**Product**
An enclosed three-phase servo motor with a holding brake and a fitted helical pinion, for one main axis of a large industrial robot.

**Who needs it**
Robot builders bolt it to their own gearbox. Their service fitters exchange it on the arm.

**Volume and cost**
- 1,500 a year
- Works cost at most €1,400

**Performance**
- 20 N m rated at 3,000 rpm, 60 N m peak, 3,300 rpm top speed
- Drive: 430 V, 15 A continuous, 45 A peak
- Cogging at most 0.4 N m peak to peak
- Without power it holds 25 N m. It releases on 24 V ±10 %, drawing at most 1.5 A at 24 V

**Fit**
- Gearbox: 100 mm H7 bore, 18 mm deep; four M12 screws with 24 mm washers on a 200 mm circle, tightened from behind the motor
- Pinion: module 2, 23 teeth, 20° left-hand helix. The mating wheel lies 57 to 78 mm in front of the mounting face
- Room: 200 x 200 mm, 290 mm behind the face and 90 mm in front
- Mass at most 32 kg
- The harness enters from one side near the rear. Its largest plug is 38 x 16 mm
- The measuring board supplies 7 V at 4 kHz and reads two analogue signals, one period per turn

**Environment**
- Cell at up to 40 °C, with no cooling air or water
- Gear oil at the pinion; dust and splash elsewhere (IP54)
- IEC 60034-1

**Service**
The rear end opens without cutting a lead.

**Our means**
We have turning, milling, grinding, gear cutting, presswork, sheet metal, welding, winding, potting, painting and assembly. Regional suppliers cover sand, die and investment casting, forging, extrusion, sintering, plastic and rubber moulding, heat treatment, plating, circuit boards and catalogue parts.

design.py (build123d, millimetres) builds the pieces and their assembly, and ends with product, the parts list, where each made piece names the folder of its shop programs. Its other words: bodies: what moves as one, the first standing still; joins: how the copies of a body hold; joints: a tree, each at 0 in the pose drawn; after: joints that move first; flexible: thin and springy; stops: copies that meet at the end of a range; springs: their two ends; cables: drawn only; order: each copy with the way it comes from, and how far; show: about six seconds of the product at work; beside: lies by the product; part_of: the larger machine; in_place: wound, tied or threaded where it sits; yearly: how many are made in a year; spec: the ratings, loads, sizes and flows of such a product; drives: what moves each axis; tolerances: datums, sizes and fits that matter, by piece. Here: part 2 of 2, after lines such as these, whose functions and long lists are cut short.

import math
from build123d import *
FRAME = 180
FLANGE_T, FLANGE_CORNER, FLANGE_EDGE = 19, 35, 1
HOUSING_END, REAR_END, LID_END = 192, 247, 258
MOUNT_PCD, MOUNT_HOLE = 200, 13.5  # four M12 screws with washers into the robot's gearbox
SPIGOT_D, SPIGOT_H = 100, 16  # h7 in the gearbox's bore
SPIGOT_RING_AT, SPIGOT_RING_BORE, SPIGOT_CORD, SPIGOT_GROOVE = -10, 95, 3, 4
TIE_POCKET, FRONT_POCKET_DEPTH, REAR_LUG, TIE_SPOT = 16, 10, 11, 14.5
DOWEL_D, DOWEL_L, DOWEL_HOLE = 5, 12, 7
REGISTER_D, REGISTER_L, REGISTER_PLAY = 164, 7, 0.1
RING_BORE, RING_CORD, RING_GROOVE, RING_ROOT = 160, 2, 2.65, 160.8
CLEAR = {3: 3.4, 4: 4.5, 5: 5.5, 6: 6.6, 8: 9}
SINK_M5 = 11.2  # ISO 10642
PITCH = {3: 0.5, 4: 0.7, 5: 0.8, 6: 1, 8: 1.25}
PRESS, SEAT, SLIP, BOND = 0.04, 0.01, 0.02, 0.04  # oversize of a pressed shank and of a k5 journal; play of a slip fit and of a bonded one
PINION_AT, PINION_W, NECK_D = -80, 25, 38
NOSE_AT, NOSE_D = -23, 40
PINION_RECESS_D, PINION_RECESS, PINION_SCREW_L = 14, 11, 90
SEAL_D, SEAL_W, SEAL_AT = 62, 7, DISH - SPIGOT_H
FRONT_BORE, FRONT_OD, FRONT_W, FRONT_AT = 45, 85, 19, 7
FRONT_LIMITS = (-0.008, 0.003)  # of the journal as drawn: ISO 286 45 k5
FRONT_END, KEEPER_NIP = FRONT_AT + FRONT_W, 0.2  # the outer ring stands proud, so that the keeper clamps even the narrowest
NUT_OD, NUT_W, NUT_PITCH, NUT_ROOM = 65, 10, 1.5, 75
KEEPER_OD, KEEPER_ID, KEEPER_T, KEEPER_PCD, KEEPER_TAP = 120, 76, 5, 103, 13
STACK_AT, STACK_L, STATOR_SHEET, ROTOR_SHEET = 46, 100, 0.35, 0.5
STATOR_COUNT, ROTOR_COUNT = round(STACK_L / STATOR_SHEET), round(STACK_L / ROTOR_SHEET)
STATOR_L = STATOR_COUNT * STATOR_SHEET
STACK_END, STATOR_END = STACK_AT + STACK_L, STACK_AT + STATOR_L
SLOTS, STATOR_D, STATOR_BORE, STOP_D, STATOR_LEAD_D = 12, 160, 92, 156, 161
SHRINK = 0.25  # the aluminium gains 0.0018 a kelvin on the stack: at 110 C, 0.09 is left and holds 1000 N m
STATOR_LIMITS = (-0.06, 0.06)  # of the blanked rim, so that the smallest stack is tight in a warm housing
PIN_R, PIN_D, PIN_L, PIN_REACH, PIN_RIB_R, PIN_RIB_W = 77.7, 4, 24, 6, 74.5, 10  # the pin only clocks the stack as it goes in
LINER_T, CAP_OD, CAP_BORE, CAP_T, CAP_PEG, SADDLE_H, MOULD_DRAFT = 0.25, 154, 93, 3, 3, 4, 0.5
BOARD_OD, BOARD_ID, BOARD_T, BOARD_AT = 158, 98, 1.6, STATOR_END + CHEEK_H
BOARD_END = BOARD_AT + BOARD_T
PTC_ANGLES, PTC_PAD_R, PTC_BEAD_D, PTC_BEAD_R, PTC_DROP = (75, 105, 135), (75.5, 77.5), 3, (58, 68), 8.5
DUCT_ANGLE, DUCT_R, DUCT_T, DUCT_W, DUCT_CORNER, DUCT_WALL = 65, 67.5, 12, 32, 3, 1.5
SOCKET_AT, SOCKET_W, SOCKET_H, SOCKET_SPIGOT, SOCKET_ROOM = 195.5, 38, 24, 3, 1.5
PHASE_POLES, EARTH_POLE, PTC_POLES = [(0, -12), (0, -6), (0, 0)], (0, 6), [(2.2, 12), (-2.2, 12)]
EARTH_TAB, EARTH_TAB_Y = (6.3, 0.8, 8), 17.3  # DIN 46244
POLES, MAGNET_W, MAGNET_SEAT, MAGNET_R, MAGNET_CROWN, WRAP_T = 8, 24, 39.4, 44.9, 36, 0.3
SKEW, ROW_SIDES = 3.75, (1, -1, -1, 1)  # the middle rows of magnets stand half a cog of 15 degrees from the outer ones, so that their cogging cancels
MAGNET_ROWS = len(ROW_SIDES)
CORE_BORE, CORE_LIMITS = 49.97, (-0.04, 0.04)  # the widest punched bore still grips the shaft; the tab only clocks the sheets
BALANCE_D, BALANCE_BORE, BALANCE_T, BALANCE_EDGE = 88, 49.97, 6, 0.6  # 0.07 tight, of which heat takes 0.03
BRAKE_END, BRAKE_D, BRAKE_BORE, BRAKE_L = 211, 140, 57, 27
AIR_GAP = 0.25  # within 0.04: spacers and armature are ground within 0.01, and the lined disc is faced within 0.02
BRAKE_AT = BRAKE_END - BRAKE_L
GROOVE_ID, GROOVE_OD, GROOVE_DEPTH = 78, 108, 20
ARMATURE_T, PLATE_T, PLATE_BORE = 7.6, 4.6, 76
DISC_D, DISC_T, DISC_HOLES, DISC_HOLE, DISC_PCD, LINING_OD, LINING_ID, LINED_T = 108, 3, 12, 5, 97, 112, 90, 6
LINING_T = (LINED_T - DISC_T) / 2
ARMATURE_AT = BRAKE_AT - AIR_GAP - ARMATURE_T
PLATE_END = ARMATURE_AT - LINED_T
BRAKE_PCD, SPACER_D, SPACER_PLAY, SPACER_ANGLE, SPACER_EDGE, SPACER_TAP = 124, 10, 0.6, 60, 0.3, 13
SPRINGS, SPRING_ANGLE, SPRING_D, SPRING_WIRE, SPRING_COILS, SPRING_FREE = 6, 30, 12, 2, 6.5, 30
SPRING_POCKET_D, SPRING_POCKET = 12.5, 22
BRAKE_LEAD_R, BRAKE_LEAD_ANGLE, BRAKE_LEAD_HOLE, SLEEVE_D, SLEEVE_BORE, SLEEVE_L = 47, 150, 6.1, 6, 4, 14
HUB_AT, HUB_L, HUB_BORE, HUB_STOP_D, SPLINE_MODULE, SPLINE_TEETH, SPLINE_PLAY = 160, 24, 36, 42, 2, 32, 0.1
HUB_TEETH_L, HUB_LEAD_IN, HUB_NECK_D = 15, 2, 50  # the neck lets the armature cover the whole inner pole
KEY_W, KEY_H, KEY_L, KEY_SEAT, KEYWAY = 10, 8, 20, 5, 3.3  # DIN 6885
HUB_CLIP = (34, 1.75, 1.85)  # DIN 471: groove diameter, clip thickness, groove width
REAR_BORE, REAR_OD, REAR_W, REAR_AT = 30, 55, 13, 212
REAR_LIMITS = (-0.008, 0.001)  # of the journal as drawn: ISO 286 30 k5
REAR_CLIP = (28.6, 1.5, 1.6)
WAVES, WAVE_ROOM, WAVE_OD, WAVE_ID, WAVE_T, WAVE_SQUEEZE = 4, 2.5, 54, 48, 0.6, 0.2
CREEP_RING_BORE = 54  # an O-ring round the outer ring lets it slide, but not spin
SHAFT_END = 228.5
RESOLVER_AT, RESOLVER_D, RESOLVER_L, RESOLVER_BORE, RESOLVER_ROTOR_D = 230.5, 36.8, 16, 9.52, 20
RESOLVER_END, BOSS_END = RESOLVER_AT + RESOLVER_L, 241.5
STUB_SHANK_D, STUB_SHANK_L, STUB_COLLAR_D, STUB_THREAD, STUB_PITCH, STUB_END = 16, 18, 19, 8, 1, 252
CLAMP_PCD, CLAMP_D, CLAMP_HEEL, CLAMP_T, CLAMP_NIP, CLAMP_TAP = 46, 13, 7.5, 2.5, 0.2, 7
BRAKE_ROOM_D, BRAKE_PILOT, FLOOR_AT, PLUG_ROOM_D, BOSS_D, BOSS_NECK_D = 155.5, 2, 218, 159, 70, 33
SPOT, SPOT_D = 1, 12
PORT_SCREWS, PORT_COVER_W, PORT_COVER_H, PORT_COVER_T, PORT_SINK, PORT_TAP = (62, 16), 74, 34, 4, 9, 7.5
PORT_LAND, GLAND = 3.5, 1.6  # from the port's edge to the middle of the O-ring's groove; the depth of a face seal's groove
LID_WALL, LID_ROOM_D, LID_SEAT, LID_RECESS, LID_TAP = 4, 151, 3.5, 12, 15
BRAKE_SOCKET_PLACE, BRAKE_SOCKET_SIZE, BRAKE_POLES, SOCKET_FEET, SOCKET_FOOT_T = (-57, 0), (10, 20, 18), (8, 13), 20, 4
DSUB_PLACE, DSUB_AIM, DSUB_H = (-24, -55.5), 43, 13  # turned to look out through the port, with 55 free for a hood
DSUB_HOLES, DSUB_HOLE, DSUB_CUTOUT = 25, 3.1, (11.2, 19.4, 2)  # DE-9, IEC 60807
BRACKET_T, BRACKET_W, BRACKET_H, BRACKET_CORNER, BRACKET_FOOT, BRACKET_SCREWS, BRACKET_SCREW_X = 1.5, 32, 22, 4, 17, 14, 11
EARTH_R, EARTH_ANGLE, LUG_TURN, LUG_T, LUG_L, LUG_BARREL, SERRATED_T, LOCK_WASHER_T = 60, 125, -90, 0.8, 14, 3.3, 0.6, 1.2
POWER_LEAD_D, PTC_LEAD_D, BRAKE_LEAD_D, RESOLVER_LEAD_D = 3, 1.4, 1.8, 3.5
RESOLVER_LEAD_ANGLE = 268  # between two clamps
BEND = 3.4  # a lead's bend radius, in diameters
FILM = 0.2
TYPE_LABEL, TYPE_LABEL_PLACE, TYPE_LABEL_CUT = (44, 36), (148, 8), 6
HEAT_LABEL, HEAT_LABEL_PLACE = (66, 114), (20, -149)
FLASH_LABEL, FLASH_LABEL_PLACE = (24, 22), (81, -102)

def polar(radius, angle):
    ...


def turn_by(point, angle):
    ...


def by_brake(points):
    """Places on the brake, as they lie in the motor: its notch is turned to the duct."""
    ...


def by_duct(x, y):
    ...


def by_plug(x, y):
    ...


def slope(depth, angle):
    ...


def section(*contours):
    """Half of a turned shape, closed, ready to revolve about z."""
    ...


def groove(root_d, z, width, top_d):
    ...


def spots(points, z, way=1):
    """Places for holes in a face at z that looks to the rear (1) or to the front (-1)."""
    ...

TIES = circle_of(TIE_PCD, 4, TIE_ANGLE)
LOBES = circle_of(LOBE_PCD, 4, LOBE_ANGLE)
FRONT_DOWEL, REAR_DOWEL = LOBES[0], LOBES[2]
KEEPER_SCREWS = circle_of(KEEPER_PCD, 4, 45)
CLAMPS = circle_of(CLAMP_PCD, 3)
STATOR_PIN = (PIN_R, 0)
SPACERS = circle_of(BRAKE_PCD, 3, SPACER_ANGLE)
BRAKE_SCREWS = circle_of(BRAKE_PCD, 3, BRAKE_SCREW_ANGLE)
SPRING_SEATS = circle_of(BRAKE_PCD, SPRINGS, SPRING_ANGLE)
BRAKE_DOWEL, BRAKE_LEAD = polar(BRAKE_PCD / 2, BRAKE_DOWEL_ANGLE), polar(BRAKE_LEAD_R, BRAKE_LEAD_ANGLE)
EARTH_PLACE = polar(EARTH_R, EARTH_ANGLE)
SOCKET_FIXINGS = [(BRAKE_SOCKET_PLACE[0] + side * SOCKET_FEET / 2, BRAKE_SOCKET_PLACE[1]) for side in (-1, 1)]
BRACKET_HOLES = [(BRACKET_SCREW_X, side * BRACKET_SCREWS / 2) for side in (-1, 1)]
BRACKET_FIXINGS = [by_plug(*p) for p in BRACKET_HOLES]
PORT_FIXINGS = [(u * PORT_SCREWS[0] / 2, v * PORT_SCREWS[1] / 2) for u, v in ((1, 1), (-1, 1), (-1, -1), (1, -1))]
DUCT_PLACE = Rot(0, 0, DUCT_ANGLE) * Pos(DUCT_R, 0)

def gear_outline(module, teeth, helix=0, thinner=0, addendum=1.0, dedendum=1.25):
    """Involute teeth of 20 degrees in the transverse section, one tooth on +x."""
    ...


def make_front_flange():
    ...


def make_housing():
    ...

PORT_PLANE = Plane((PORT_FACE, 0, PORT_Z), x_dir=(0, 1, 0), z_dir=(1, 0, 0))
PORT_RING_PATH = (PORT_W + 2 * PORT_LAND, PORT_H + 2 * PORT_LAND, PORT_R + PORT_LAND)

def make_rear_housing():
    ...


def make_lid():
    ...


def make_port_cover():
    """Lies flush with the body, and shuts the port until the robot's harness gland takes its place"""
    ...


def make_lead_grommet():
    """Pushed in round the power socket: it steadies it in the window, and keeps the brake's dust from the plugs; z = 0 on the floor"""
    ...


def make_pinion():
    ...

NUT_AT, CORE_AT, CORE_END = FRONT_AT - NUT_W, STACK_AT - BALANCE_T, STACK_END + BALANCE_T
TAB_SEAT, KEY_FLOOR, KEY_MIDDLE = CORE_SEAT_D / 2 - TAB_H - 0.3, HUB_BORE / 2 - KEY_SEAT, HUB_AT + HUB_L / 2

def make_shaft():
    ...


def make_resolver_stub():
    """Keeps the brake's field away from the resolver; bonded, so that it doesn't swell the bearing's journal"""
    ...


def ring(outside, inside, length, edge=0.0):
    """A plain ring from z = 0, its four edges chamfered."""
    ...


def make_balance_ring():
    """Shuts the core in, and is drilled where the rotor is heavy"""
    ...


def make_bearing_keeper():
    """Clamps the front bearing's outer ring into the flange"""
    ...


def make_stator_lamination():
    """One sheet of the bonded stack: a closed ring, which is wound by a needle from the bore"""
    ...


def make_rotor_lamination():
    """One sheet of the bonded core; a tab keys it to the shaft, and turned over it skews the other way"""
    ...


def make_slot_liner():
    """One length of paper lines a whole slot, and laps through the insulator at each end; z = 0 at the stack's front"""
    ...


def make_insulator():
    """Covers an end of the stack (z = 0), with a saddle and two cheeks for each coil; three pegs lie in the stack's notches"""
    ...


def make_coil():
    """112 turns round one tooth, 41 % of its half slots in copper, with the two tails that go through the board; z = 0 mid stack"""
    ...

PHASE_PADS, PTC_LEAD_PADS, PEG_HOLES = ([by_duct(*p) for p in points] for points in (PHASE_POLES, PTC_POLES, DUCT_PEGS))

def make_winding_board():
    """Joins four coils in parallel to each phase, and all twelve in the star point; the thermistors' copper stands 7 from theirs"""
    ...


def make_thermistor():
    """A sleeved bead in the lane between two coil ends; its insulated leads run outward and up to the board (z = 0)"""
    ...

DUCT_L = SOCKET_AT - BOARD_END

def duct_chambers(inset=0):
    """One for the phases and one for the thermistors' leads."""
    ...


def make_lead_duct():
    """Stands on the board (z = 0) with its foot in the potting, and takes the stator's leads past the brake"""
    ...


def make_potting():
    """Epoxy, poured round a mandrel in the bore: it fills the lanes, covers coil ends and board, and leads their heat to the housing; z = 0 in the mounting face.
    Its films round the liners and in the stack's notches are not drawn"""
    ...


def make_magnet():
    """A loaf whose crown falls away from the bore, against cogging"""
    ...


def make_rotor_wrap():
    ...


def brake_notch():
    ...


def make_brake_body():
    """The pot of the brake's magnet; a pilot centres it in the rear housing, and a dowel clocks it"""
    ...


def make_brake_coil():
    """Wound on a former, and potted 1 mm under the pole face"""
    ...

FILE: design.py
def make_brake_armature():
    """Slides on the three spacers, which take its share of the torque"""
    with BuildPart() as armature:
        with BuildSketch():
            Circle(BRAKE_D / 2)
            Circle(BRAKE_BORE / 2, mode=Mode.SUBTRACT)
            add(brake_notch(), mode=Mode.SUBTRACT)
            with PolarLocations(BRAKE_PCD / 2 + SPACER_D / 2, len(SPACERS), SPACER_ANGLE):
                SlotCenterToCenter(SPACER_D, SPACER_D + SPACER_PLAY, mode=Mode.SUBTRACT)
        extrude(amount=ARMATURE_T)
    return armature.part


def make_brake_plate():
    """The fixed face that the disc is pressed against"""
    with BuildPart() as plate:
        add(ring(BRAKE_D, PLATE_BORE, PLATE_T))
        extrude(brake_notch(), PLATE_T, mode=Mode.SUBTRACT)
        with Locations(*spots(SPACERS, 0, -1)):
            CounterSinkHole(CLEAR[5] / 2, SINK_M5 / 2, PLATE_T, 90)
    return plate.part


SPACER_L, SPRING_FITTED = BRAKE_AT - PLATE_END, SPRING_POCKET + AIR_GAP


def make_brake_spacer():
    """Its ground length sets the air gap"""
    with BuildPart() as spacer:
        revolve(section([(CLEAR[5] / 2, 0), (SPACER_D / 2, 0, SPACER_EDGE), (SPACER_D / 2, SPACER_L, SPACER_EDGE), (CLEAR[5] / 2, SPACER_L)]), Axis.Z)
    return spacer.part


def make_brake_spring():
    return ring(SPRING_D, SPRING_D - 2 * SPRING_WIRE, SPRING_FITTED)


def disc_spline():
    """The broached spline: the hub's teeth with play all round."""
    return gear_outline(SPLINE_MODULE, SPLINE_TEETH, 0, -SPLINE_PLAY, 1.15, 0.9)


def disc_blank(bore):
    with BuildSketch() as blank:
        Circle(DISC_D / 2)
        Circle(bore / 2, mode=Mode.SUBTRACT)
        with PolarLocations(DISC_PCD / 2, DISC_HOLES):
            Circle(DISC_HOLE / 2, mode=Mode.SUBTRACT)
    return blank.sketch


def make_brake_disc():
    """The lining is keyed through its holes"""
    with BuildPart() as disc:
        with BuildSketch():
            add(disc_blank(HUB_NECK_D))
            add(disc_spline(), mode=Mode.SUBTRACT)
        extrude(amount=DISC_T)
    return disc.part


def make_brake_lining():
    """Phenolic friction compound, moulded round the disc's rim (z = 0 on its front). It is then sized by fine turning, not by grinding"""
    with BuildPart() as lining:
        revolve(groove(LINING_ID, -LINING_T, LINED_T, LINING_OD), Axis.Z)
        extrude(disc_blank(HUB_NECK_D), DISC_T, mode=Mode.SUBTRACT)
    return lining.part


SPLINE_D = SPLINE_MODULE * (SPLINE_TEETH + 2)
HUB_BLANK = [(HUB_BORE / 2, 0, 0.8), (SPLINE_D / 2, 0, 1), (SPLINE_D / 2, HUB_TEETH_L, HUB_LEAD_IN), (HUB_NECK_D / 2, HUB_TEETH_L), (HUB_NECK_D / 2, HUB_L, 0.5), (HUB_BORE / 2, HUB_L, 0.5)]


def make_brake_hub():
    """Keyed to the shaft; the disc slides on its teeth"""
    with BuildPart() as hub:
        extrude(gear_outline(SPLINE_MODULE, SPLINE_TEETH, 0, SPLINE_PLAY, 1.1), HUB_L)
        revolve(section(HUB_BLANK), Axis.Z, mode=Mode.INTERSECT)
        with BuildSketch():
            Rectangle(HUB_BORE / 2 + KEYWAY, KEY_W, align=(Align.MIN, Align.CENTER))
        extrude(amount=HUB_L, mode=Mode.SUBTRACT)
    return hub.part


CLAMP_LIP = RESOLVER_END - BOSS_END
CLAMP = [(CLEAR[3] / 2, CLAMP_NIP), (CLAMP_HEEL / 2, CLAMP_NIP), (CLAMP_HEEL / 2, CLAMP_LIP), (CLAMP_D / 2, CLAMP_LIP), (CLAMP_D / 2, CLAMP_LIP + CLAMP_T), (CLEAR[3] / 2, CLAMP_LIP + CLAMP_T)]


def make_resolver_clamp():
    """Its heel is a little short, so that its lip bears on the resolver's end"""
    with BuildPart() as clamp:
        revolve(section(CLAMP), Axis.Z)
    return clamp.part


def make_plug_bracket():
    """An angle on the floor (z = 0) that holds the resolver plug toward the port"""
    upright = Plane((0, 0, DSUB_H), x_dir=(0, 0, 1), z_dir=(1, 0, 0))
    with BuildPart() as bracket:
        with BuildSketch(Plane.XZ) as angle:
            Polygon((0, 0), (BRACKET_FOOT, 0), (BRACKET_FOOT, BRACKET_T), (BRACKET_T, BRACKET_T), (BRACKET_T, BRACKET_H), (0, BRACKET_H), align=None)
            fillet(angle.vertices().sort_by_distance((0, 0))[0], 2 * BRACKET_T)
            fillet(angle.vertices().sort_by_distance((BRACKET_T, BRACKET_T))[0], BRACKET_T)
        extrude(amount=BRACKET_W / 2, both=True)
        fillet(bracket.edges().filter_by(Axis.X).group_by(Axis.Z)[-1], BRACKET_CORNER)
        with BuildSketch(upright):
            RectangleRounded(*DSUB_CUTOUT)
            with GridLocations(0, DSUB_HOLES, 1, 2):
                Circle(DSUB_HOLE / 2)
        extrude(amount=BRACKET_T, mode=Mode.SUBTRACT)
        with Locations(*spots(BRACKET_HOLES, BRACKET_T)):
            Hole(CLEAR[4] / 2, BRACKET_T)
    return bracket.part


def label(size, cut=0):
    with BuildPart() as film:
        with BuildSketch() as outline:
            Rectangle(*size)
            if cut:
                chamfer(outline.vertices().sort_by_distance(size)[0], cut)
            fillet(outline.vertices(), 2)
        extrude(amount=FILM)
    return film.part


def make_type_label():
    return label(TYPE_LABEL, TYPE_LABEL_CUT)


def make_heat_label():
    return label(HEAT_LABEL)


def make_flash_label():
    return label(FLASH_LABEL)


# Bought parts


def make_screw(size, length, head="cap"):
    """ISO 4762 cap, ISO 7380 button or ISO 10642 countersunk screw."""
    head_d, head_h, key = {"cap": {3: (5.5, 3, 2.5), 4: (7, 4, 3), 5: (8.5, 5, 4), 6: (10, 6, 5), 8: (13, 8, 6)}, "button": {4: (7.6, 2.2, 2.5)}, "sunk": {4: (8.96, 2.48, 2.5), 5: (11.2, 3.1, 3)}}[head][size]
    crown = {"cap": [(size / 2, 0), (head_d / 2, 0), (head_d / 2, head_h, size / 10), (0, head_h)],
             "button": [(size / 2, 0), (head_d / 2, 0), (head_d / 2, 0.15 * head_h), (0.42 * head_d, 0.6 * head_h), (0.25 * head_d, head_h), (0, head_h)],
             "sunk": [(size / 2, -head_h), (head_d / 2, 0), (0, 0)]}[head]
    with BuildPart() as screw:
        revolve(section([(0, -length), (size / 2, -length, size / 10)], crown), Axis.Z)
        with BuildSketch(Plane.XY.offset(crown[-1][1])):
            RegularPolygon(key / 2, 6, major_radius=False)
        extrude(amount=-0.55 * head_h, mode=Mode.SUBTRACT)
    return screw.part


def make_dowel(size, length):
    with BuildPart() as dowel:
        Cylinder(size / 2, length, align=(Align.CENTER, Align.CENTER, Align.MIN))
        chamfer(dowel.edges().filter_by(GeomType.CIRCLE), size / 10)
    return dowel.part


def make_o_ring(bore, cord):
    with BuildPart() as o_ring:
        Torus((bore + cord) / 2, cord / 2)
    return o_ring.part


def make_port_o_ring():
    """A round O-ring, as it lies in its oval groove."""
    with BuildSketch() as oval:
        RectangleRounded(*PORT_RING_PATH)
    path = oval.wire()
    with BuildPart() as o_ring:
        with BuildSketch(Plane(path @ 0, z_dir=path % 0)):
            Circle(RING_CORD / 2)
        sweep(path=path)
    return o_ring.part


def make_bearing(bore, outside, width, balls):
    """Outer ring with its two seals, and inner ring; the balls ride with the inner ring, without a cage"""
    pitch_r, depth = (bore + outside) / 4, (outside - bore) / 2
    ball, land, rim = 0.29 * depth, pitch_r - 0.19 * depth, pitch_r + 0.21 * depth
    with BuildPart() as inner:
        add(ring(2 * land, bore, width, 0.8))
        with Locations((0, 0, width / 2)), PolarLocations(pitch_r, balls):
            Sphere(ball)
    with BuildPart() as outer:
        add(ring(outside, 2 * rim, width, 0.8))
        for z in (1, width - 2):
            revolve(groove(2 * land + 0.08, z, 1, 2 * rim + 1), Axis.Z)
        with Locations((0, 0, width / 2)):
            Torus(pitch_r, ball + 0.04, mode=Mode.SUBTRACT)
    return inner.part, outer.part


def make_lip_seal():
    """DIN 3760 A; its lip looks to the gear oil and is drawn a little into the shaft."""
    r0, r1 = NOSE_D / 2, SEAL_D / 2
    with BuildPart() as seal:
        revolve(section([(r1, 0, 0.5), (r1, SEAL_W, 0.5), (r0 + 1.5, SEAL_W), (r0 - 0.2, 2.5), (r0 + 1, 1), (r0 + 3.5, 1), (r0 + 3.5, SEAL_W - 2), (r1 - 2, SEAL_W - 2), (r1 - 2, 0)]), Axis.Z)
    return seal.part


def make_locknut():
    with BuildPart() as nut:
        revolve(section([(FRONT_BORE / 2, 0), (NUT_OD / 2, 0, 0.5), (NUT_OD / 2, NUT_W - 2.5), (28, NUT_W), (FRONT_BORE / 2, NUT_W)]), Axis.Z)
        with PolarLocations(NUT_OD / 2, 4):
            Box(5, 6, 2 * NUT_W, mode=Mode.SUBTRACT)
    return nut.part


def make_thin_nut():
    with BuildPart() as nut:
        with BuildSketch():
            RegularPolygon(13 / 2, 6, major_radius=False)
            Circle(STUB_THREAD / 2, mode=Mode.SUBTRACT)
        extrude(amount=4)
    return nut.part


def make_key():
    with BuildPart() as key:
        with BuildSketch():
            SlotOverall(KEY_L, KEY_W)
        extrude(amount=KEY_H)
    return key.part


def make_circlip(root, thickness):
    """DIN 471, with its two eyes."""
    with BuildPart() as clip:
        with BuildSketch():
            with Locations((-0.8, 0)):
                Circle(root / 2 + 3)
            with Locations(*(polar(root / 2 + 2.6, a) for a in (-12, 12))):
                Circle(2.6)
                Circle(1, mode=Mode.SUBTRACT)
            Circle(root / 2, mode=Mode.SUBTRACT)
            Rectangle(root, 2.4, align=(Align.MIN, Align.CENTER), mode=Mode.SUBTRACT)
        extrude(amount=thickness)
    return clip.part


def make_wave_spring():
    """Drawn a little higher than its room; free, it stands 3.8 high."""
    rise = WAVE_ROOM - WAVE_T + WAVE_SQUEEZE
    wave = lambda d: Edge.make_spline([Vector(*polar(d / 2, a), (rise * (1 + math.cos(math.radians(WAVES * a))) - WAVE_SQUEEZE) / 2) for a in range(0, 360, 15)], periodic=True)
    with BuildPart() as spring:
        add(Solid.extrude(Face.make_surface_from_curves(wave(WAVE_ID), wave(WAVE_OD)), (0, 0, WAVE_T)))
    return spring.part


def make_resolver_stator():
    return ring(RESOLVER_D, RESOLVER_ROTOR_D + 0.6, RESOLVER_L, 0.3)


def make_resolver_rotor():
    return ring(RESOLVER_ROTOR_D, RESOLVER_BORE, RESOLVER_L, 0.3)


def make_power_socket():
    """Its spigots stand in the duct, its keyed mouth looks to the lid, and its earth pole comes out as a tab."""
    with BuildPart() as socket:
        with BuildSketch():
            RectangleRounded(DUCT_T, SOCKET_W, DUCT_CORNER)
        extrude(amount=SOCKET_H)
        chamfer(socket.edges().group_by(Axis.Z)[-1], 0.5)
        extrude(duct_chambers(slope(DUCT_L, MOULD_DRAFT)), -SOCKET_SPIGOT)
        with BuildSketch(Plane.XY.offset(SOCKET_H)) as mouth:
            Rectangle(DUCT_T - 3, DUCT_W - 2)
            chamfer(mouth.vertices().sort_by_distance((DUCT_T, -DUCT_W))[0], 2.5)
            for poles, size in ((PHASE_POLES + [EARTH_POLE], 2.2), (PTC_POLES, 1)):
                with Locations(*poles):
                    Circle(size / 2, mode=Mode.SUBTRACT)
        extrude(amount=-12, mode=Mode.SUBTRACT)
        with Locations((0, EARTH_TAB_Y, SOCKET_H)):
            Box(*EARTH_TAB, align=(Align.CENTER, Align.CENTER, Align.MIN))
    return socket.part


CLIP_BARREL = (-5, EARTH_TAB[2] + 2)  # the mouth of its barrel: x and z


def make_earth_clip():
    """Flag receptacle on the socket's tab (z = 0 at the tab's foot); its crimp barrel points along -x."""
    with BuildPart() as clip:
        with Locations((0, 0, 0.5)):
            Box(EARTH_TAB[0] + 1.2, EARTH_TAB[1] + 1.6, EARTH_TAB[2], align=(Align.CENTER, Align.CENTER, Align.MIN))
        with BuildSketch(Plane((CLIP_BARREL[0], 0, CLIP_BARREL[1]), z_dir=(1, 0, 0))):
            Circle(2)
        extrude(amount=8)
        Box(*EARTH_TAB, align=(Align.CENTER, Align.CENTER, Align.MIN), mode=Mode.SUBTRACT)
    return clip.part


def make_brake_socket():
    """Stands on two feet; the leads enter from -y, the keyed mouth looks to +y."""
    width, length, height = BRAKE_SOCKET_SIZE
    with BuildPart() as socket:
        Box(width, length, height, align=(Align.CENTER, Align.CENTER, Align.MIN))
        with BuildSketch():
            SlotCenterToCenter(SOCKET_FEET, 9)
            with GridLocations(SOCKET_FEET, 0, 2, 1):
                Circle(CLEAR[4] / 2, mode=Mode.SUBTRACT)
        extrude(amount=SOCKET_FOOT_T)
        with BuildSketch(Plane.XZ.offset(-length / 2)) as mouth:
            with Locations((0, sum(BRAKE_POLES) / 2)):
                Rectangle(width - 3, BRAKE_POLES[1] - BRAKE_POLES[0] + 6)
            chamfer(mouth.vertices().sort_by_distance((width, height))[0], 2)
            with Locations(*[(0, z) for z in BRAKE_POLES]):
                Circle(0.7, mode=Mode.SUBTRACT)
        extrude(amount=length / 2, mode=Mode.SUBTRACT)
    return socket.part


def make_resolver_plug():
    """DE-9 with pins, mounted from behind; z = 0 is the front of its flange."""
    with BuildPart() as plug:
        with BuildSketch():
            RectangleRounded(30.8, 12.5, 1)
            with GridLocations(DSUB_HOLES, 0, 2, 1):
                Circle(3 / 2, mode=Mode.SUBTRACT)
        extrude(amount=-4)
        with BuildSketch():
            RectangleRounded(19, 10.8, 2)
        extrude(amount=-12)
        with BuildSketch() as shell:
            Trapezoid(18.4, 9.2, 80)
            fillet(shell.vertices(), 2.5)
            offset(amount=-0.5, mode=Mode.SUBTRACT)
            with Locations(*[(2.77 * (k - 2), -1.42) for k in range(5)], *[(2.77 * (k - 1.5), 1.42) for k in range(4)]):
                Circle(0.5)
        extrude(amount=6)
    return plug.part


def make_jack_post():
    with BuildPart() as post:
        with BuildSketch():
            RegularPolygon(4.75 / 2, 6, major_radius=False)
            Circle(1.25, mode=Mode.SUBTRACT)
        extrude(amount=4.5)
        Cylinder(3 / 2, BRACKET_T + 4, align=(Align.CENTER, Align.CENTER, Align.MAX))
    return post.part


def make_earth_lug():
    """Ring terminal; its crimp barrel points along y and is cranked up from the floor."""
    with BuildPart() as lug:
        with BuildSketch():
            Circle(5)
            Rectangle(4, 5.5, align=(Align.CENTER, Align.MIN))
            Circle(5.3 / 2, mode=Mode.SUBTRACT)
        extrude(amount=LUG_T)
        with Locations((0, 5.5, 0)):
            Box(4, LUG_T, LUG_BARREL, align=(Align.CENTER, Align.MAX, Align.MIN))
        with BuildSketch(Plane.XZ.offset(-5)):
            with Locations((0, LUG_BARREL)):
                Circle(2.15)
        extrude(amount=5 - LUG_L)
    return lug.part


MOTOR = Pos(0, 0, FRAME / 2) * Location(Plane.YZ)
ALONG, BACK, FRONT = [1, 0, 0], [1, 0, 0], [-1, 0, 0]
LUG_AT, SOCKET_END = FLOOR_AT - SPOT + SERRATED_T, SOCKET_AT + SOCKET_H
MAGNET_PLACES = [(row, side * SKEW + 360 * k / POLES) for row, side in enumerate(ROW_SIDES) for k in range(POLES)]
SHEET_SIDES = [side for side in ROW_SIDES for _ in range(ROTOR_COUNT // MAGNET_ROWS)]


def at(station, place=(0, 0), turn=0, way=1):
    """A place on the motor; way -1 turns the piece end for end."""
    return MOTOR * Pos(*place, station) * Rot(0, 0, turn) * Rot(90 - 90 * way, 0, 0)


def point(station, place=(0, 0)):
    return [round(v, 3) for v in at(station, place).position]


def heading(angle):
    """The way from the axis outward at an angle."""
    return [round(v, 4) for v in at(0, polar(1, angle)).position - at(0).position]


def copies(name, count):
    return [f"{name}-{k + 1}" for k in range(count)]


def one_by_one(names, way, travel):
    return [{"put": [name], "from": way, "travel": travel} for name in names]


def lead(d, colour, *corners):
    """A wire on the frame along straight runs between (x, y, station), with rounded corners."""
    corners = [Vector(*point(z, (x, y))) for x, y, z in corners]
    ways = [(b - a).normalized() for a, b in zip(corners, corners[1:])]
    stops = [(corners[0], ways[0])]
    for corner, before, after in zip(corners[1:], ways, ways[1:]):
        back = slope(BEND * d, before.get_angle(after) / 2)
        stops += [(corner - before * back, before), (corner + after * back, after)]
    stops.append((corners[-1], ways[-1]))
    return {"d": d, "finish": f"{colour} plastic", "through": [["frame", [round(v, 2) for v in spot], [round(v, 3) for v in way]] for spot, way in stops]}


if __name__ == "__main__":
    TEETH_AT = [360 * k / SLOTS for k in range(SLOTS)]
    PORT = at(HOUSING_END) * Location(PORT_PLANE)
    BRACKET = at(FLOOR_AT, by_plug(0, 0), DSUB_AIM)
    DSUB = BRACKET * Location(Plane((0, 0, DSUB_H), x_dir=(0, 1, 0), z_dir=(1, 0, 0)))
    stator_sheet, rotor_sheet, liner, insulator, coil, magnet = make_stator_lamination(), make_rotor_lamination(), make_slot_liner(), make_insulator(), make_coil(), make_magnet()
    thermistor, balance_ring, spacer, spring, clamp = make_thermistor(), make_balance_ring(), make_brake_spacer(), make_brake_spring(), make_resolver_clamp()
    front_inner, front_outer = make_bearing(FRONT_BORE, FRONT_OD, FRONT_W, 10)
    rear_inner, rear_outer = make_bearing(REAR_BORE, REAR_OD, REAR_W, 11)
    body_ring, dowel, jack_post = make_o_ring(RING_BORE, RING_CORD), make_dowel(DOWEL_D, DOWEL_L), make_jack_post()
    tie_screw, keeper_screw, lid_screw = make_screw(8, 25), make_screw(5, 16, "sunk"), make_screw(5, 16)
    spacer_screw, brake_screw, clamp_screw = make_screw(5, 30, "sunk"), make_screw(6, 16), make_screw(3, 12)
    socket_screw, bracket_screw, port_screw = make_screw(4, 10), make_screw(4, 6, "button"), make_screw(4, 10, "sunk")
    assembly = Compound(children=[
        at(0) * make_front_flange(),  # Front flange-1
        at(FLANGE_T) * make_housing(),  # Housing-1
        at(HOUSING_END) * make_rear_housing(),  # Rear housing-1
        at(REAR_END) * make_lid(),  # Lid-1
        at(SPIGOT_RING_AT) * make_o_ring(SPIGOT_RING_BORE, SPIGOT_CORD),  # Spigot O-ring-1
        *[at(z) * body_ring for z in (FLANGE_T + REGISTER_L / 2, HOUSING_END - REGISTER_L / 2, REAR_END - GLAND / 2)],  # Body O-ring
        *[at(z - DOWEL_L / 2, p) * dowel for z, p in ((FLANGE_T, FRONT_DOWEL), (HOUSING_END, REAR_DOWEL), (BRAKE_END, *by_brake([BRAKE_DOWEL])))],  # Dowel
        *[at(FRONT_POCKET_DEPTH, p, way=-1) * tie_screw for p in TIES],  # Front screw
        *[at(HOUSING_END + REAR_LUG, p) * tie_screw for p in TIES],  # Rear screw
        *[at(REAR_END + LID_SEAT, p) * lid_screw for p in LOBES],  # Lid screw
        PORT * Pos(0, 0, -GLAND / 2) * make_port_o_ring(),  # Port O-ring-1
        PORT * make_port_cover(),  # Port cover-1
        *[PORT * Pos(*p, PORT_COVER_T) * port_screw for p in PORT_FIXINGS],  # Port screw
        at(PINION_AT) * make_pinion(),  # Pinion-1
        at(PINION_AT + PINION_RECESS, way=-1) * make_screw(8, PINION_SCREW_L),  # Pinion screw-1
        at(0) * make_shaft(),  # Shaft-1
        at(SHAFT_END) * make_resolver_stub(),  # Resolver stub-1
        at(SEAL_AT) * make_lip_seal(),  # Lip seal-1
        at(NUT_AT) * make_locknut(),  # Locknut-1
        at(FRONT_AT) * front_inner,  # Front bearing inner-1
        at(FRONT_AT) * front_outer,  # Front bearing outer-1
        at(FRONT_END) * make_bearing_keeper(),  # Bearing keeper-1
        *[at(FRONT_END + KEEPER_T, p) * keeper_screw for p in KEEPER_SCREWS],  # Keeper screw
        *[at(z) * balance_ring for z in (CORE_AT, STACK_END)],  # Balance ring
        *[at(STACK_AT + (k + (side < 0)) * ROTOR_SHEET, way=side) * rotor_sheet for k, side in enumerate(SHEET_SIDES)],  # Rotor lamination
        *[at(STACK_AT + row * STACK_L / MAGNET_ROWS, turn=a) * magnet for row, a in MAGNET_PLACES],  # Magnet
        at(STACK_AT) * make_rotor_wrap(),  # Rotor wrap-1
        *[at(STACK_AT + k * STATOR_SHEET) * stator_sheet for k in range(STATOR_COUNT)],  # Stator lamination
        at(STACK_AT + PIN_REACH - PIN_L, STATOR_PIN) * make_dowel(PIN_D, PIN_L),  # Stator pin-1
        *[at(STACK_AT, turn=a + 180 / SLOTS) * liner for a in TEETH_AT],  # Slot liner
        *[at(z, way=way) * insulator for z, way in ((STACK_AT, -1), (STATOR_END, 1))],  # Insulator
        *[at(STACK_AT + STATOR_L / 2, turn=a) * coil for a in TEETH_AT],  # Coil
        at(BOARD_AT) * make_winding_board(),  # Winding board-1
        *[at(BOARD_AT, turn=a) * thermistor for a in PTC_ANGLES],  # Thermistor
        at(BOARD_END) * DUCT_PLACE * make_lead_duct(),  # Lead duct-1
        at(SOCKET_AT) * DUCT_PLACE * make_power_socket(),  # Power socket-1
        at(0) * make_potting(),  # Potting-1
        at(KEY_MIDDLE, (KEY_FLOOR, 0)) * Rot(0, 90, 0) * make_key(),  # Hub key-1
        at(HUB_AT) * make_brake_hub(),  # Brake hub-1
        at(HUB_AT + HUB_L, turn=180) * make_circlip(*HUB_CLIP[:2]),  # Hub circlip-1
        at(BRAKE_AT, turn=DUCT_ANGLE) * make_brake_body(),  # Brake body-1
        at(BRAKE_AT + 1) * make_brake_coil(),  # Brake coil-1
        at(BRAKE_AT + GROOVE_DEPTH, *by_brake([BRAKE_LEAD])) * ring(SLEEVE_D, SLEEVE_BORE, SLEEVE_L),  # Lead sleeve-1
        *[at(BRAKE_AT - AIR_GAP, p) * spring for p in by_brake(SPRING_SEATS)],  # Brake spring
        at(ARMATURE_AT, turn=DUCT_ANGLE) * make_brake_armature(),  # Brake armature-1
        at(PLATE_END + LINING_T) * make_brake_disc(),  # Brake disc-1
        at(PLATE_END + LINING_T) * make_brake_lining(),  # Brake lining-1
        *[at(PLATE_END, p) * spacer for p in by_brake(SPACERS)],  # Brake spacer
        at(PLATE_END - PLATE_T, turn=DUCT_ANGLE) * make_brake_plate(),  # Brake plate-1
        *[at(PLATE_END - PLATE_T, p, way=-1) * spacer_screw for p in by_brake(SPACERS)],  # Spacer screw
        *[at(FLOOR_AT - SPOT, p) * brake_screw for p in by_brake(BRAKE_SCREWS)],  # Brake screw
        at(REAR_AT) * rear_inner,  # Rear bearing inner-1
        at(REAR_AT) * rear_outer,  # Rear bearing outer-1
        at(REAR_AT + REAR_W) * make_circlip(*REAR_CLIP[:2]),  # Bearing circlip-1
        at(REAR_AT + REAR_W / 2) * make_o_ring(CREEP_RING_BORE, RING_CORD),  # Bearing O-ring-1
        at(REAR_AT + REAR_W) * make_wave_spring(),  # Wave spring-1
        at(RESOLVER_AT) * make_resolver_rotor(),  # Resolver rotor-1
        at(RESOLVER_END) * make_thin_nut(),  # Resolver nut-1
        at(RESOLVER_AT) * make_resolver_stator(),  # Resolver stator-1

        *[at(BOSS_END, p) * clamp for p in CLAMPS],  # Resolver clamp
        *[at(RESOLVER_END + CLAMP_T, p) * clamp_screw for p in CLAMPS],  # Clamp screw
        at(FLOOR_AT) * DUCT_PLACE * make_lead_grommet(),  # Lead grommet-1
        at(SOCKET_END, by_duct(0, EARTH_TAB_Y), DUCT_ANGLE) * make_earth_clip(),  # Earth clip-1
        at(FLOOR_AT, BRAKE_SOCKET_PLACE) * make_brake_socket(),  # Brake socket-1
        *[at(FLOOR_AT + SOCKET_FOOT_T, p) * socket_screw for p in SOCKET_FIXINGS],  # Socket screw
        BRACKET * make_plug_bracket(),  # Plug bracket-1
        *[at(FLOOR_AT + BRACKET_T, p) * bracket_screw for p in BRACKET_FIXINGS],  # Bracket screw
        DSUB * make_resolver_plug(),  # Resolver plug-1
        *[DSUB * Pos(side * DSUB_HOLES / 2, 0, BRACKET_T) * jack_post for side in (-1, 1)],  # Jack post
        at(FLOOR_AT - SPOT, EARTH_PLACE) * ring(10, 5.3, SERRATED_T),  # Serrated washer-1
        at(LUG_AT, EARTH_PLACE, LUG_TURN) * make_earth_lug(),  # Earth lug-1
        at(LUG_AT + LUG_T, EARTH_PLACE) * ring(9.2, 5.1, LOCK_WASHER_T),  # Lock washer-1
        at(LUG_AT + LUG_T + LOCK_WASHER_T, EARTH_PLACE) * make_screw(5, 8),  # Earth screw-1
        Pos(*TYPE_LABEL_PLACE, FRAME) * make_type_label(),  # Type label-1
        Pos(*HEAT_LABEL_PLACE, 0) * make_heat_label(),  # Heat label-1
        Pos(*FLASH_LABEL_PLACE, 0) * make_flash_label(),  # Flash label-1
    ])

ORANGE = "#e87410 paint"
STATOR_SHEETS, ROTOR_SHEETS = copies("Stator lamination", STATOR_COUNT), copies("Rotor lamination", ROTOR_COUNT)
MAGNETS, LINERS, COILS, THERMISTORS = copies("Magnet", len(MAGNET_PLACES)), copies("Slot liner", SLOTS), copies("Coil", SLOTS), copies("Thermistor", len(PTC_ANGLES))
BRAKE_SPRINGS = copies("Brake spring", SPRINGS)
FRONT_BEARING, REAR_BEARING = "ball bearing 6209-2RZ C3, 45 x 85 x 19", "ball bearing 6006-2RZ C3, 30 x 55 x 13"
RESOLVER = "brushless resolver size 15, one speed, 7 V 4 kHz"
EARTH_LEAD_AT, CLIP_LEAD_AT, RESOLVER_LEAD_AT = LUG_AT + LUG_BARREL, SOCKET_END + CLIP_BARREL[1], RESOLVER_END - 2.2


def made(name, material, finish, **more):
    return {name: {"folder": name.lower().replace(" ", "_"), "material": material, "finish": finish, **more}}


def thread(male, d, pitch, z0, z1, x=0):
    return {"male": male, "d": d, "pitch": pitch, "from": [x, 0, z0], "to": [x, 0, z1]}


def fit(d, z, size):
    """A round face, by a point clear of notches and tabs, with its ISO 286 class or its limits about the size as drawn."""
    return {"at": [round(v, 3) for v in (*polar(d / 2, 45), z)], "size": size}


def brake_lead(colour, side, height):
    """From the coil straight back through the floor, then round into the brake's socket."""
    (x, y), (socket_x, socket_y) = by_brake([BRAKE_LEAD])[0], BRAKE_SOCKET_PLACE
    x, back, z = x + side * (BRAKE_LEAD_D + 0.1) / 2, socket_y - BRAKE_SOCKET_SIZE[1] / 2, FLOOR_AT + height
    return lead(BRAKE_LEAD_D, colour, (x, y, BRAKE_AT + GROOVE_DEPTH), (x, y, z), (socket_x, back - 12, z), (socket_x, back, z))


def from_lug(distance):
    x, y = turn_by((0, distance), LUG_TURN)
    return EARTH_PLACE[0] + x, EARTH_PLACE[1] + y, EARTH_LEAD_AT


product = {
    "name": "Robot axis motor with pinion",
    "yearly": 1500,
    "part_of": "industrial robot",
    "pieces": {
        **made("Front flange", "aluminium A356", "aluminium"),
        **made("Housing", "aluminium 6063-T6", ORANGE, inside="aluminium"),
        **made("Rear housing", "aluminium A356", ORANGE),  # this and the lid are painted outside only, and their joints and the earth seat stay bare
        **made("Lid", "aluminium A356", ORANGE),
        **made("Port cover", "aluminium 5052-H32", ORANGE),
        **made("Lead grommet", "silicone", "#a84a32 rubber"),
        **made("Pinion", "case-hardening steel 16MnCr5", "steel"),
        **made("Shaft", "alloy steel 42CrMo4", "steel"),
        **made("Resolver stub", "stainless steel 303", "stainless steel"),
        **made("Bearing keeper", "structural steel S355", "zinc steel"),
        **made("Balance ring", "stainless steel 303", "stainless steel"),
        **made("Rotor lamination", "electrical steel M400-50A", "steel"),
        **made("Stator lamination", "electrical steel M270-35A", "steel"),
        **made("Insulator", "PBT-GF30 V0", "#e8e2d0 plastic"),
        **made("Lead duct", "PBT-GF30 V0", "#e8e2d0 plastic"),
        **made("Winding board", "FR4", "green plastic"),
        **made("Brake hub", "steel C45", "steel"),
        **made("Brake body", "mild steel S235", "zinc steel"),
        **made("Brake spring", "spring steel", "steel"),
        **made("Brake armature", "structural steel S355", "steel"),
        **made("Brake disc", "stainless steel 304", "stainless steel"),
        **made("Brake lining", "bakelite", "#4a3b30 plastic"),
        **made("Brake spacer", "stainless steel 303", "stainless steel"),
        **made("Brake plate", "structural steel S355", "steel"),
        **made("Resolver clamp", "stainless steel 303", "stainless steel"),
        **made("Plug bracket", "structural steel S355", "zinc steel"),
        **made("Type label", "PET", "white plastic"),
        **made("Heat label", "PET", "white plastic"),
        **made("Flash label", "PET", "yellow plastic"),
        "Coil": {"bought": "enamelled copper winding wire 0.95 mm, grade 2, class H, 30 m", "material": "copper", "finish": "copper", "grams": 190},
        "Slot liner": {"bought": "aramid slot paper 0.25, class H, from a roll 106 wide", "material": "aramid", "finish": "#efe6c8 plastic", "grams": 2},
        "Potting": {"bought": "epoxy potting resin, mineral filled, class F, 1 W/mK", "material": "epoxy", "finish": "#2b2b2b plastic", "grams": 400},
        "Brake coil": {"bought": "enamelled copper winding wire 0.53 mm, 780 turns, potted: brake coil 24 V 32 W", "material": "copper", "finish": "copper", "grams": 480},
        "Magnet": {"bought": "NdFeB magnet N38UH, loaf 24 x 25 x 5.5", "material": "NdFeB", "finish": "nickel", "grams": 22},
        "Rotor wrap": {"bought": "aramid cord with epoxy resin", "material": "aramid", "finish": "#c9a227 plastic", "grams": 12},
        "Thermistor": {"bought": "PTC thermistor 150 C, DIN 44081, with reinforced insulation", "material": "ceramic", "finish": "blue plastic", "grams": 0.3},
        "Front bearing inner": {"bought": FRONT_BEARING, "material": "steel", "finish": "steel", "grams": 200},
        "Front bearing outer": {"bought": FRONT_BEARING, "material": "steel", "finish": "steel", "grams": 220},
        "Rear bearing inner": {"bought": REAR_BEARING, "material": "steel", "finish": "steel", "grams": 55},
        "Rear bearing outer": {"bought": REAR_BEARING, "material": "steel", "finish": "steel", "grams": 62},
        "Lip seal": {"bought": "radial shaft seal DIN 3760 A 40 x 62 x 7, FKM", "material": "rubber FKM", "finish": "#3a2a26 rubber", "grams": 20},
        "Locknut": {"bought": "self-locking bearing nut M45 x 1.5, in the sizes of KM9", "material": "steel", "finish": "steel", "grams": 120, "threads": [thread(False, FRONT_BORE, NUT_PITCH, 0, NUT_W)]},
        "Wave spring": {"bought": "wave spring washer 48 x 54 x 0.6, four waves, 150 N at 2.5", "material": "spring steel", "finish": "blackened steel", "grams": 3, "flexible": True},
        "Hub key": {"bought": "parallel key DIN 6885 A 10 x 8 x 20", "material": "steel", "finish": "steel", "grams": 11},
        "Hub circlip": {"bought": "circlip DIN 471 36 x 1.75", "material": "spring steel", "finish": "blackened steel", "grams": 5, "flexible": True},
        "Bearing circlip": {"bought": "circlip DIN 471 30 x 1.5", "material": "spring steel", "finish": "blackened steel", "grams": 3, "flexible": True},
        "Resolver stator": {"bought": RESOLVER, "material": "steel", "finish": "stainless steel", "grams": 55},
        "Resolver rotor": {"bought": RESOLVER, "material": "steel", "finish": "copper", "grams": 22},
        "Power socket": {"bought": "keyed power connector socket, 3 poles, earth and 2 signal poles, 600 V, 20 A steady and 45 A peak, crimp contacts", "material": "PA6", "finish": "black plastic", "grams": 20},
        "Brake socket": {"bought": "keyed 2-pole connector socket, 5 A, crimp contacts", "material": "PA6", "finish": "black plastic", "grams": 5},
        "Earth clip": {"bought": "flag terminal clip 6.3 x 0.8 with lock, DIN 46346, 2.5 mm2", "material": "brass", "finish": "tin", "grams": 1},
        "Resolver plug": {"bought": "D-sub 9 connector plug, crimp pins, threaded flange", "material": "steel", "finish": "zinc steel", "grams": 9,
                          "threads": [thread(False, 3, PITCH[3], 0, -4, side * DSUB_HOLES / 2) for side in (-1, 1)]},
        "Jack post": {"bought": "D-sub jack post M3", "material": "brass", "finish": "nickel", "grams": 1, "threads": [thread(True, 3, PITCH[3], 0, -BRACKET_T - 4)]},
        "Earth lug": {"bought": "ring terminal M5, 2.5 mm2", "material": "copper", "finish": "tin", "grams": 1.5},
        "Serrated washer": {"bought": "serrated lock washer DIN 6798 A 5.3", "material": "spring steel", "finish": "zinc steel", "grams": 0.2},
        "Lock washer": {"bought": "spring lock washer DIN 127 B 5", "material": "spring steel", "finish": "zinc steel", "grams": 0.4},
        "Lead sleeve": {"bought": "silicone sleeving 4 x 1", "material": "silicone", "finish": "#a84a32 rubber", "grams": 0.3},
        "Port O-ring": {"bought": "O-ring 42 x 2, NBR", "material": "rubber NBR", "finish": "black rubber", "grams": 0.5},
        "Spigot O-ring": {"bought": f"ORING {SPIGOT_RING_BORE}x{SPIGOT_CORD}", "material": "rubber NBR"},
        "Body O-ring": {"bought": f"ORING {RING_BORE}x{RING_CORD}", "material": "rubber NBR"},
        "Bearing O-ring": {"bought": f"ORING {CREEP_RING_BORE}x{RING_CORD}", "material": "rubber NBR"},
        "Dowel": {"bought": f"ISO2338 {DOWEL_D}x{DOWEL_L}"},
        "Stator pin": {"bought": f"ISO2338 {PIN_D}x{PIN_L}"},
        # The resolver's nut and all screws but the earth screw go in with threadlocker, which has no join of its own
        "Front screw": {"bought": "ISO4762 M8x25", "finish": ORANGE},
        "Rear screw": {"bought": "ISO4762 M8x25", "finish": ORANGE},
        "Lid screw": {"bought": "ISO4762 M5x16"},
        "Port screw": {"bought": "ISO10642 M4x10"},
        "Pinion screw": {"bought": f"ISO4762 M8x{PINION_SCREW_L}"},
        "Keeper screw": {"bought": "ISO10642 M5x16"},
        "Spacer screw": {"bought": "ISO10642 M5x30"},
        "Brake screw": {"bought": "ISO4762 M6x16"},
        "Clamp screw": {"bought": "ISO4762 M3x12"},
        "Socket screw": {"bought": "ISO4762 M4x10"},
        "Bracket screw": {"bought": "ISO7380 M4x6"},
        "Earth screw": {"bought": "ISO4762 M5x8"},
        "Resolver nut": {"bought": "ISO4035 M8x1"},
    },
    "bodies": {
        "frame": ["Housing-1"],
        "rotor": ["Shaft-1", "Pinion-1", "Pinion screw-1", "Resolver stub-1", "Locknut-1", "Front bearing inner-1", "Rear bearing inner-1", "Bearing circlip-1", *copies("Balance ring", 2),
                  *ROTOR_SHEETS, *MAGNETS, "Rotor wrap-1", "Hub key-1", "Brake hub-1", "Hub circlip-1", "Brake disc-1", "Brake lining-1", "Resolver rotor-1", "Resolver nut-1"],
        "armature": ["Brake armature-1"],
    },
    "joins": [
        *[[a, b, "glue"] for sheets in (STATOR_SHEETS, ROTOR_SHEETS) for a, b in zip(sheets, sheets[1:])],
        *[[sheet, "Housing-1", "press"] for sheet in STATOR_SHEETS],
        *[[sheet, "Shaft-1", "press"] for sheet in ROTOR_SHEETS],
        ["Insulator-1", STATOR_SHEETS[0], "glue"],
        ["Insulator-2", STATOR_SHEETS[-1], "glue"],
        *[[name, coil, "glue"] for name, coil in zip(LINERS, COILS)],
        *[[name, "Insulator-1", "glue"] for name in COILS],
        *[[name, "Winding board-1", "solder"] for name in COILS + THERMISTORS],
        ["Lead duct-1", "Winding board-1", "glue"],
        ["Power socket-1", "Lead duct-1", "glue"],
        ["Earth clip-1", "Power socket-1", "clamp"],
        *[["Potting-1", name, "glue"] for name in ["Housing-1", "Winding board-1", "Lead duct-1", *COILS]],
        *[[name, ROTOR_SHEETS[(2 * row + 1) * ROTOR_COUNT // (2 * MAGNET_ROWS)], "glue"] for name, (row, _) in zip(MAGNETS, MAGNET_PLACES)],
        ["Rotor wrap-1", "Magnet-1", "glue"],
        *[[name, "Shaft-1", "press"] for name in ("Pinion-1", "Balance ring-1", "Balance ring-2", "Front bearing inner-1", "Rear bearing inner-1")],
        ["Balance ring-1", ROTOR_SHEETS[0], "glue"],
        ["Balance ring-2", ROTOR_SHEETS[-1], "glue"],
        ["Resolver stub-1", "Shaft-1", "glue"],
        ["Lip seal-1", "Front flange-1", "press"],
        *[[name, "Housing-1", "press"] for name in ("Dowel-1", "Dowel-2", "Stator pin-1")],
        ["Dowel-3", "Brake body-1", "press"],
        *[[name, "Brake body-1", "glue"] for name in ("Brake coil-1", "Lead sleeve-1")],
        ["Lead grommet-1", "Rear housing-1", "glue"],
        ["Brake lining-1", "Brake disc-1", "overmould"],
        ["Type label-1", "Housing-1", "glue"],
    ],
    "tolerances": {
        "Shaft": {"features": [fit(FRONT_BORE + SEAT, FRONT_AT + FRONT_W / 2, FRONT_LIMITS), fit(REAR_BORE + SEAT, REAR_AT + REAR_W / 2, REAR_LIMITS)]},
        "Rotor lamination": {"features": [fit(CORE_BORE, ROTOR_SHEET / 2, CORE_LIMITS)]},
        "Stator lamination": {"features": [fit(STATOR_D + SHRINK, STATOR_SHEET / 2, STATOR_LIMITS)]},
        "Balance ring": {"features": [fit(BALANCE_BORE, BALANCE_T / 2, "JS7")]},
        "Front flange": {"features": [fit(SPIGOT_D, SPIGOT_RING_AT / 2, "h7")]},
    },
    "joints": [
        {"name": "brake", "type": "slide", "on": "frame", "moves": "armature", "at": point(ARMATURE_AT), "axis": ALONG, "range": [0, AIR_GAP]},
        {"name": "shaft", "type": "hinge", "on": "frame", "moves": "rotor", "at": point(FRONT_AT + FRONT_W / 2), "axis": ALONG, "after": {"brake": AIR_GAP}},
    ],
    "stops": [{"joint": "brake", "at": 0, "between": ["Brake armature-1", "Brake lining-1"]}, {"joint": "brake", "at": AIR_GAP, "between": ["Brake armature-1", "Brake body-1"]}],
    "springs": [{"copy": name, "from": ["armature", point(BRAKE_AT - AIR_GAP, p)], "to": ["frame", point(BRAKE_AT + SPRING_POCKET, p)]} for name, p in zip(BRAKE_SPRINGS, by_brake(SPRING_SEATS))],
    # Motor, with warm magnets: 20 N m at 12 A and 60 N m at 39 A; it cogs by 0.1 N m either way. Cold, at 3300 rpm, it makes 365 V against the drive's 430.
    # Heat at 20 N m and 3000 rpm: copper 110 W, iron 135, brake coil 25, seal and bearings 35. Skin and flange shed 5.2 W a kelvin,
    # so in a cell at 40 C the housing reaches 100 C and the potted winding 120 C.
    # Brake: six springs of 194 N on two faces at 50.7 mm hold 35 N m at a friction of 0.3, and 28 at 0.24. At 120 C and 21.6 V
    # the coil pulls 2200 N across the new gap, and 1320 N against the springs' 1130 across a gap worn to 0.5.
    "drives": [{"joint": "shaft", "by": [STATOR_SHEETS[STATOR_COUNT // 2], MAGNETS[0]], "rated": 20, "peak": 60, "speed": 19800, "brake": True}],
    # Supply, all from the robot's cabinet through the harness port:
    #   430 V three-phase from the axis drive, 12 A rated, 39 A peak: power socket 1, 2, 3, by three 2.5 mm2 leads in the duct to the winding board
    #   protective earth: power socket 4, by its tab and a 2.5 mm2 lead to the lug on the rear housing
    #   thermistor input, 3.5 kilohm trip: power socket 5 and 6, by two leads in the duct's second chamber to the three PTCs in series on the board
    #   24 V 1.35 A from the brake relay: brake socket 1 and 2, by two leads to the brake coil
    #   7 V 4 kHz from the measuring board: resolver plug 3 and 8; X on 6 and 1, Y on 7 and 2; one shielded cable of three pairs
    #   The robot's stop button cuts the drive and the 24 V, and the springs stop the shaft. There is no fan.
    "cables": [
        *[lead(POWER_LEAD_D, colour, (*pad, BOARD_END), (*pad, SOCKET_AT - SOCKET_SPIGOT)) for colour, pad in zip(("red", "white", "black"), PHASE_PADS)],
        *[lead(PTC_LEAD_D, "blue", (*pad, BOARD_END), (*pad, SOCKET_AT - SOCKET_SPIGOT)) for pad in PTC_LEAD_PADS],
        *[brake_lead(colour, side, height) for colour, side, height in zip(("yellow", "grey"), (-1, 1), BRAKE_POLES)],
        lead(POWER_LEAD_D, "green", from_lug(LUG_L), from_lug(LUG_L + 8), *[(*by_duct(CLIP_BARREL[0] - x, EARTH_TAB_Y), CLIP_LEAD_AT) for x in (12, 0)]),
        lead(RESOLVER_LEAD_D, "black", (*polar(RESOLVER_D / 2, RESOLVER_LEAD_ANGLE), RESOLVER_LEAD_AT), (*by_plug(-25, 20), RESOLVER_LEAD_AT), *[(*by_plug(x, 0), FLOOR_AT + DSUB_H) for x in (-25, -12)]),
    ],
    "order": [
        {"group": "stator", "steps": [
            *one_by_one(STATOR_SHEETS, BACK, 10),
            {"put": ["Insulator-1"], "from": FRONT, "travel": 20},
            {"put": ["Insulator-2"], "from": BACK, "travel": 20},
            {"put": LINERS, "from": BACK, "travel": 125},
            *[{"put": [name], "in_place": "wound"} for name in COILS],  # by a needle, through the slots' mouths
            {"group": "board", "steps": [
                {"put": ["Winding board-1"]},
                {"put": THERMISTORS, "from": FRONT, "travel": 15},
                {"put": ["Lead duct-1"], "from": BACK, "travel": 10},
                {"put": ["Power socket-1"], "from": BACK, "travel": 45},  # with its five leads, which are then soldered from under the board
            ]},
            {"put": ["@board"], "from": BACK, "travel": 20},
        ]},
        {"group": "rotor", "steps": [
            {"put": ["Shaft-1"]},
            {"put": ["Resolver stub-1"], "from": BACK, "travel": 30},
            {"put": ["Balance ring-1"], "from": BACK, "travel": 220},
            {"group": "core", "steps": one_by_one(ROTOR_SHEETS, BACK, 10)},
            {"put": ["@core"], "from": BACK, "travel": 220},  # at 180 C, on to the shaft at -40 C
            *[{"put": [name], "from": heading(a), "travel": 15} for name, (_, a) in zip(MAGNETS, MAGNET_PLACES)],
            {"put": ["Balance ring-2"], "from": BACK, "travel": 120},
            {"put": ["Rotor wrap-1"], "in_place": "wound"},
            {"put": ["Bearing keeper-1"], "from": FRONT, "travel": 60},
            {"put": ["Front bearing inner-1", "Front bearing outer-1"], "from": FRONT, "travel": 60},
            {"put": ["Locknut-1"], "from": FRONT, "travel": 40},
            {"put": ["Front flange-1"], "from": FRONT, "travel": 60},
            {"put": copies("Keeper screw", 4), "from": BACK, "travel": 30},
            {"put": ["Body O-ring-1"], "from": BACK, "travel": 240},
            {"put": ["Lip seal-1"], "from": FRONT, "travel": 25},  # with the flange's back on a ring
            {"put": ["Pinion-1"], "from": FRONT, "travel": 45},  # oiled, and pressed while a tube anvil backs the shaft's shoulder for the hub, so that bearing and stub take no load
            {"put": ["Pinion screw-1"], "from": FRONT, "travel": 110},
            {"put": ["Hub key-1"], "from": heading(0), "travel": 15},
            {"put": ["Brake hub-1"], "from": BACK, "travel": 100},
            {"put": ["Hub circlip-1"], "from": BACK, "travel": 80},
            {"put": ["Rear bearing inner-1", "Rear bearing outer-1"], "from": BACK, "travel": 50},  # pressed by its inner ring, with the pinion's end face on the anvil
            {"put": ["Bearing circlip-1"], "from": BACK, "travel": 35},
        ]},
        {"group": "brake", "steps": [
            {"put": ["Brake body-1"]},
            {"put": ["Brake coil-1"], "from": FRONT, "travel": 25},
            {"put": ["Lead sleeve-1", "Dowel-3"], "from": BACK, "travel": 15},
            {"put": BRAKE_SPRINGS, "from": FRONT, "travel": 25},
            {"put": ["Brake armature-1"], "from": FRONT, "travel": 20},
            {"put": copies("Brake spacer", 3), "from": FRONT, "travel": 20},
            {"group": "disc", "steps": [{"put": ["Brake disc-1"]}, {"put": ["Brake lining-1"], "from": BACK, "travel": 10}]},  # joined in the lining's mould
            {"put": ["@disc"], "from": FRONT, "travel": 20},  # on a mandrel in the body's bore, which centres it until the springs hold it
            {"put": ["Brake plate-1"], "from": FRONT, "travel": 20},
            {"put": copies("Spacer screw", 3), "from": FRONT, "travel": 40},
        ]},
        {"group": "plug", "steps": [
            {"put": ["Plug bracket-1"]},
            {"put": ["Resolver plug-1"], "from": heading(DSUB_AIM + 180), "travel": 15},
            {"put": copies("Jack post", 2), "from": heading(DSUB_AIM), "travel": 15},
        ]},
        {"group": "rear", "steps": [
            {"put": ["Rear housing-1"]},
            {"put": ["Body O-ring-2", "Wave spring-1", "Bearing O-ring-1"], "from": FRONT, "travel": 50},
            {"put": ["@brake"], "from": FRONT, "travel": 45},
            {"put": copies("Brake screw", 3), "from": BACK, "travel": 60},
            *one_by_one(["Brake socket-1", "@plug", "Serrated washer-1", "Earth lug-1", "Lock washer-1"], BACK, 45),
            {"put": [*copies("Socket screw", 2), *copies("Bracket screw", 2), "Earth screw-1"], "from": BACK, "travel": 50},
        ]},
        {"group": "lid", "steps": [{"put": ["Lid-1"]}, {"put": ["Body O-ring-3"], "from": FRONT, "travel": 15}]},
        {"put": ["Housing-1"]},
        {"put": ["Stator pin-1"], "from": FRONT, "travel": 45},
        {"put": ["@stator"], "from": BACK, "travel": 170},  # into the housing at 150 C, which is then 0.2 wider than the stack
        {"put": ["Potting-1"], "in_place": "poured"},  # under vacuum, with the rear end up
        {"put": ["Dowel-1"], "from": FRONT, "travel": 15},
        {"put": ["Dowel-2"], "from": BACK, "travel": 15},
        {"put": ["@rotor"], "from": FRONT, "travel": 245},
        {"put": copies("Front screw", 4), "from": FRONT, "travel": 45},
        {"put": ["@rear"], "from": BACK, "travel": 100},  # the shaft is turned until the hub's teeth enter; 24 V on the brake socket then frees the disc to follow
        {"put": copies("Rear screw", 4), "from": BACK, "travel": 80},
        {"put": ["Lead grommet-1"], "from": BACK, "travel": 45},
        {"put": ["Earth clip-1"], "from": BACK, "travel": 35},
        {"put": ["Resolver rotor-1", "Resolver stator-1"], "from": BACK, "travel": 30},
        {"put": ["Resolver nut-1"], "from": BACK, "travel": 15},
        {"put": copies("Resolver clamp", 3), "from": BACK, "travel": 20},
        # Commutation: with the brake lifted, direct current from U to V pulls the rotor to its pole; the resolver's stator is turned until it reads zero, and clamped
        {"put": copies("Clamp screw", 3), "from": BACK, "travel": 25},
        {"put": ["@lid"], "from": BACK, "travel": 25},
        {"put": copies("Lid screw", 4), "from": BACK, "travel": 30},
        {"put": ["Port O-ring-1"], "from": [0, 1, 0], "travel": 15},
        {"put": ["Port cover-1"], "from": [0, 1, 0], "travel": 15},
        {"put": copies("Port screw", 4), "from": [0, 1, 0], "travel": 20},
        {"put": ["Spigot O-ring-1"], "from": FRONT, "travel": 80},
        {"put": ["Type label-1", "Heat label-1", "Flash label-1"], "from": [0, 0, 1], "travel": 20},
    ],
    "beside": ["Heat label-1", "Flash label-1"],
    "show": [
        {"move": {"brake": AIR_GAP}, "seconds": 0.5},
        {"move": {"shaft": 720}, "seconds": 3},
        {"move": {"shaft": 0}, "seconds": 2},
        {"move": {"brake": 0}, "seconds": 0.5},
    ],
    "spec": {"grams": 27000, "volts": 430, "watts": 6300, "loads": [{"joint": "shaft", "newton_metres": 60}], "mates": [["Front flange-1", f"PCD {MOUNT_PCD}"]]},
}
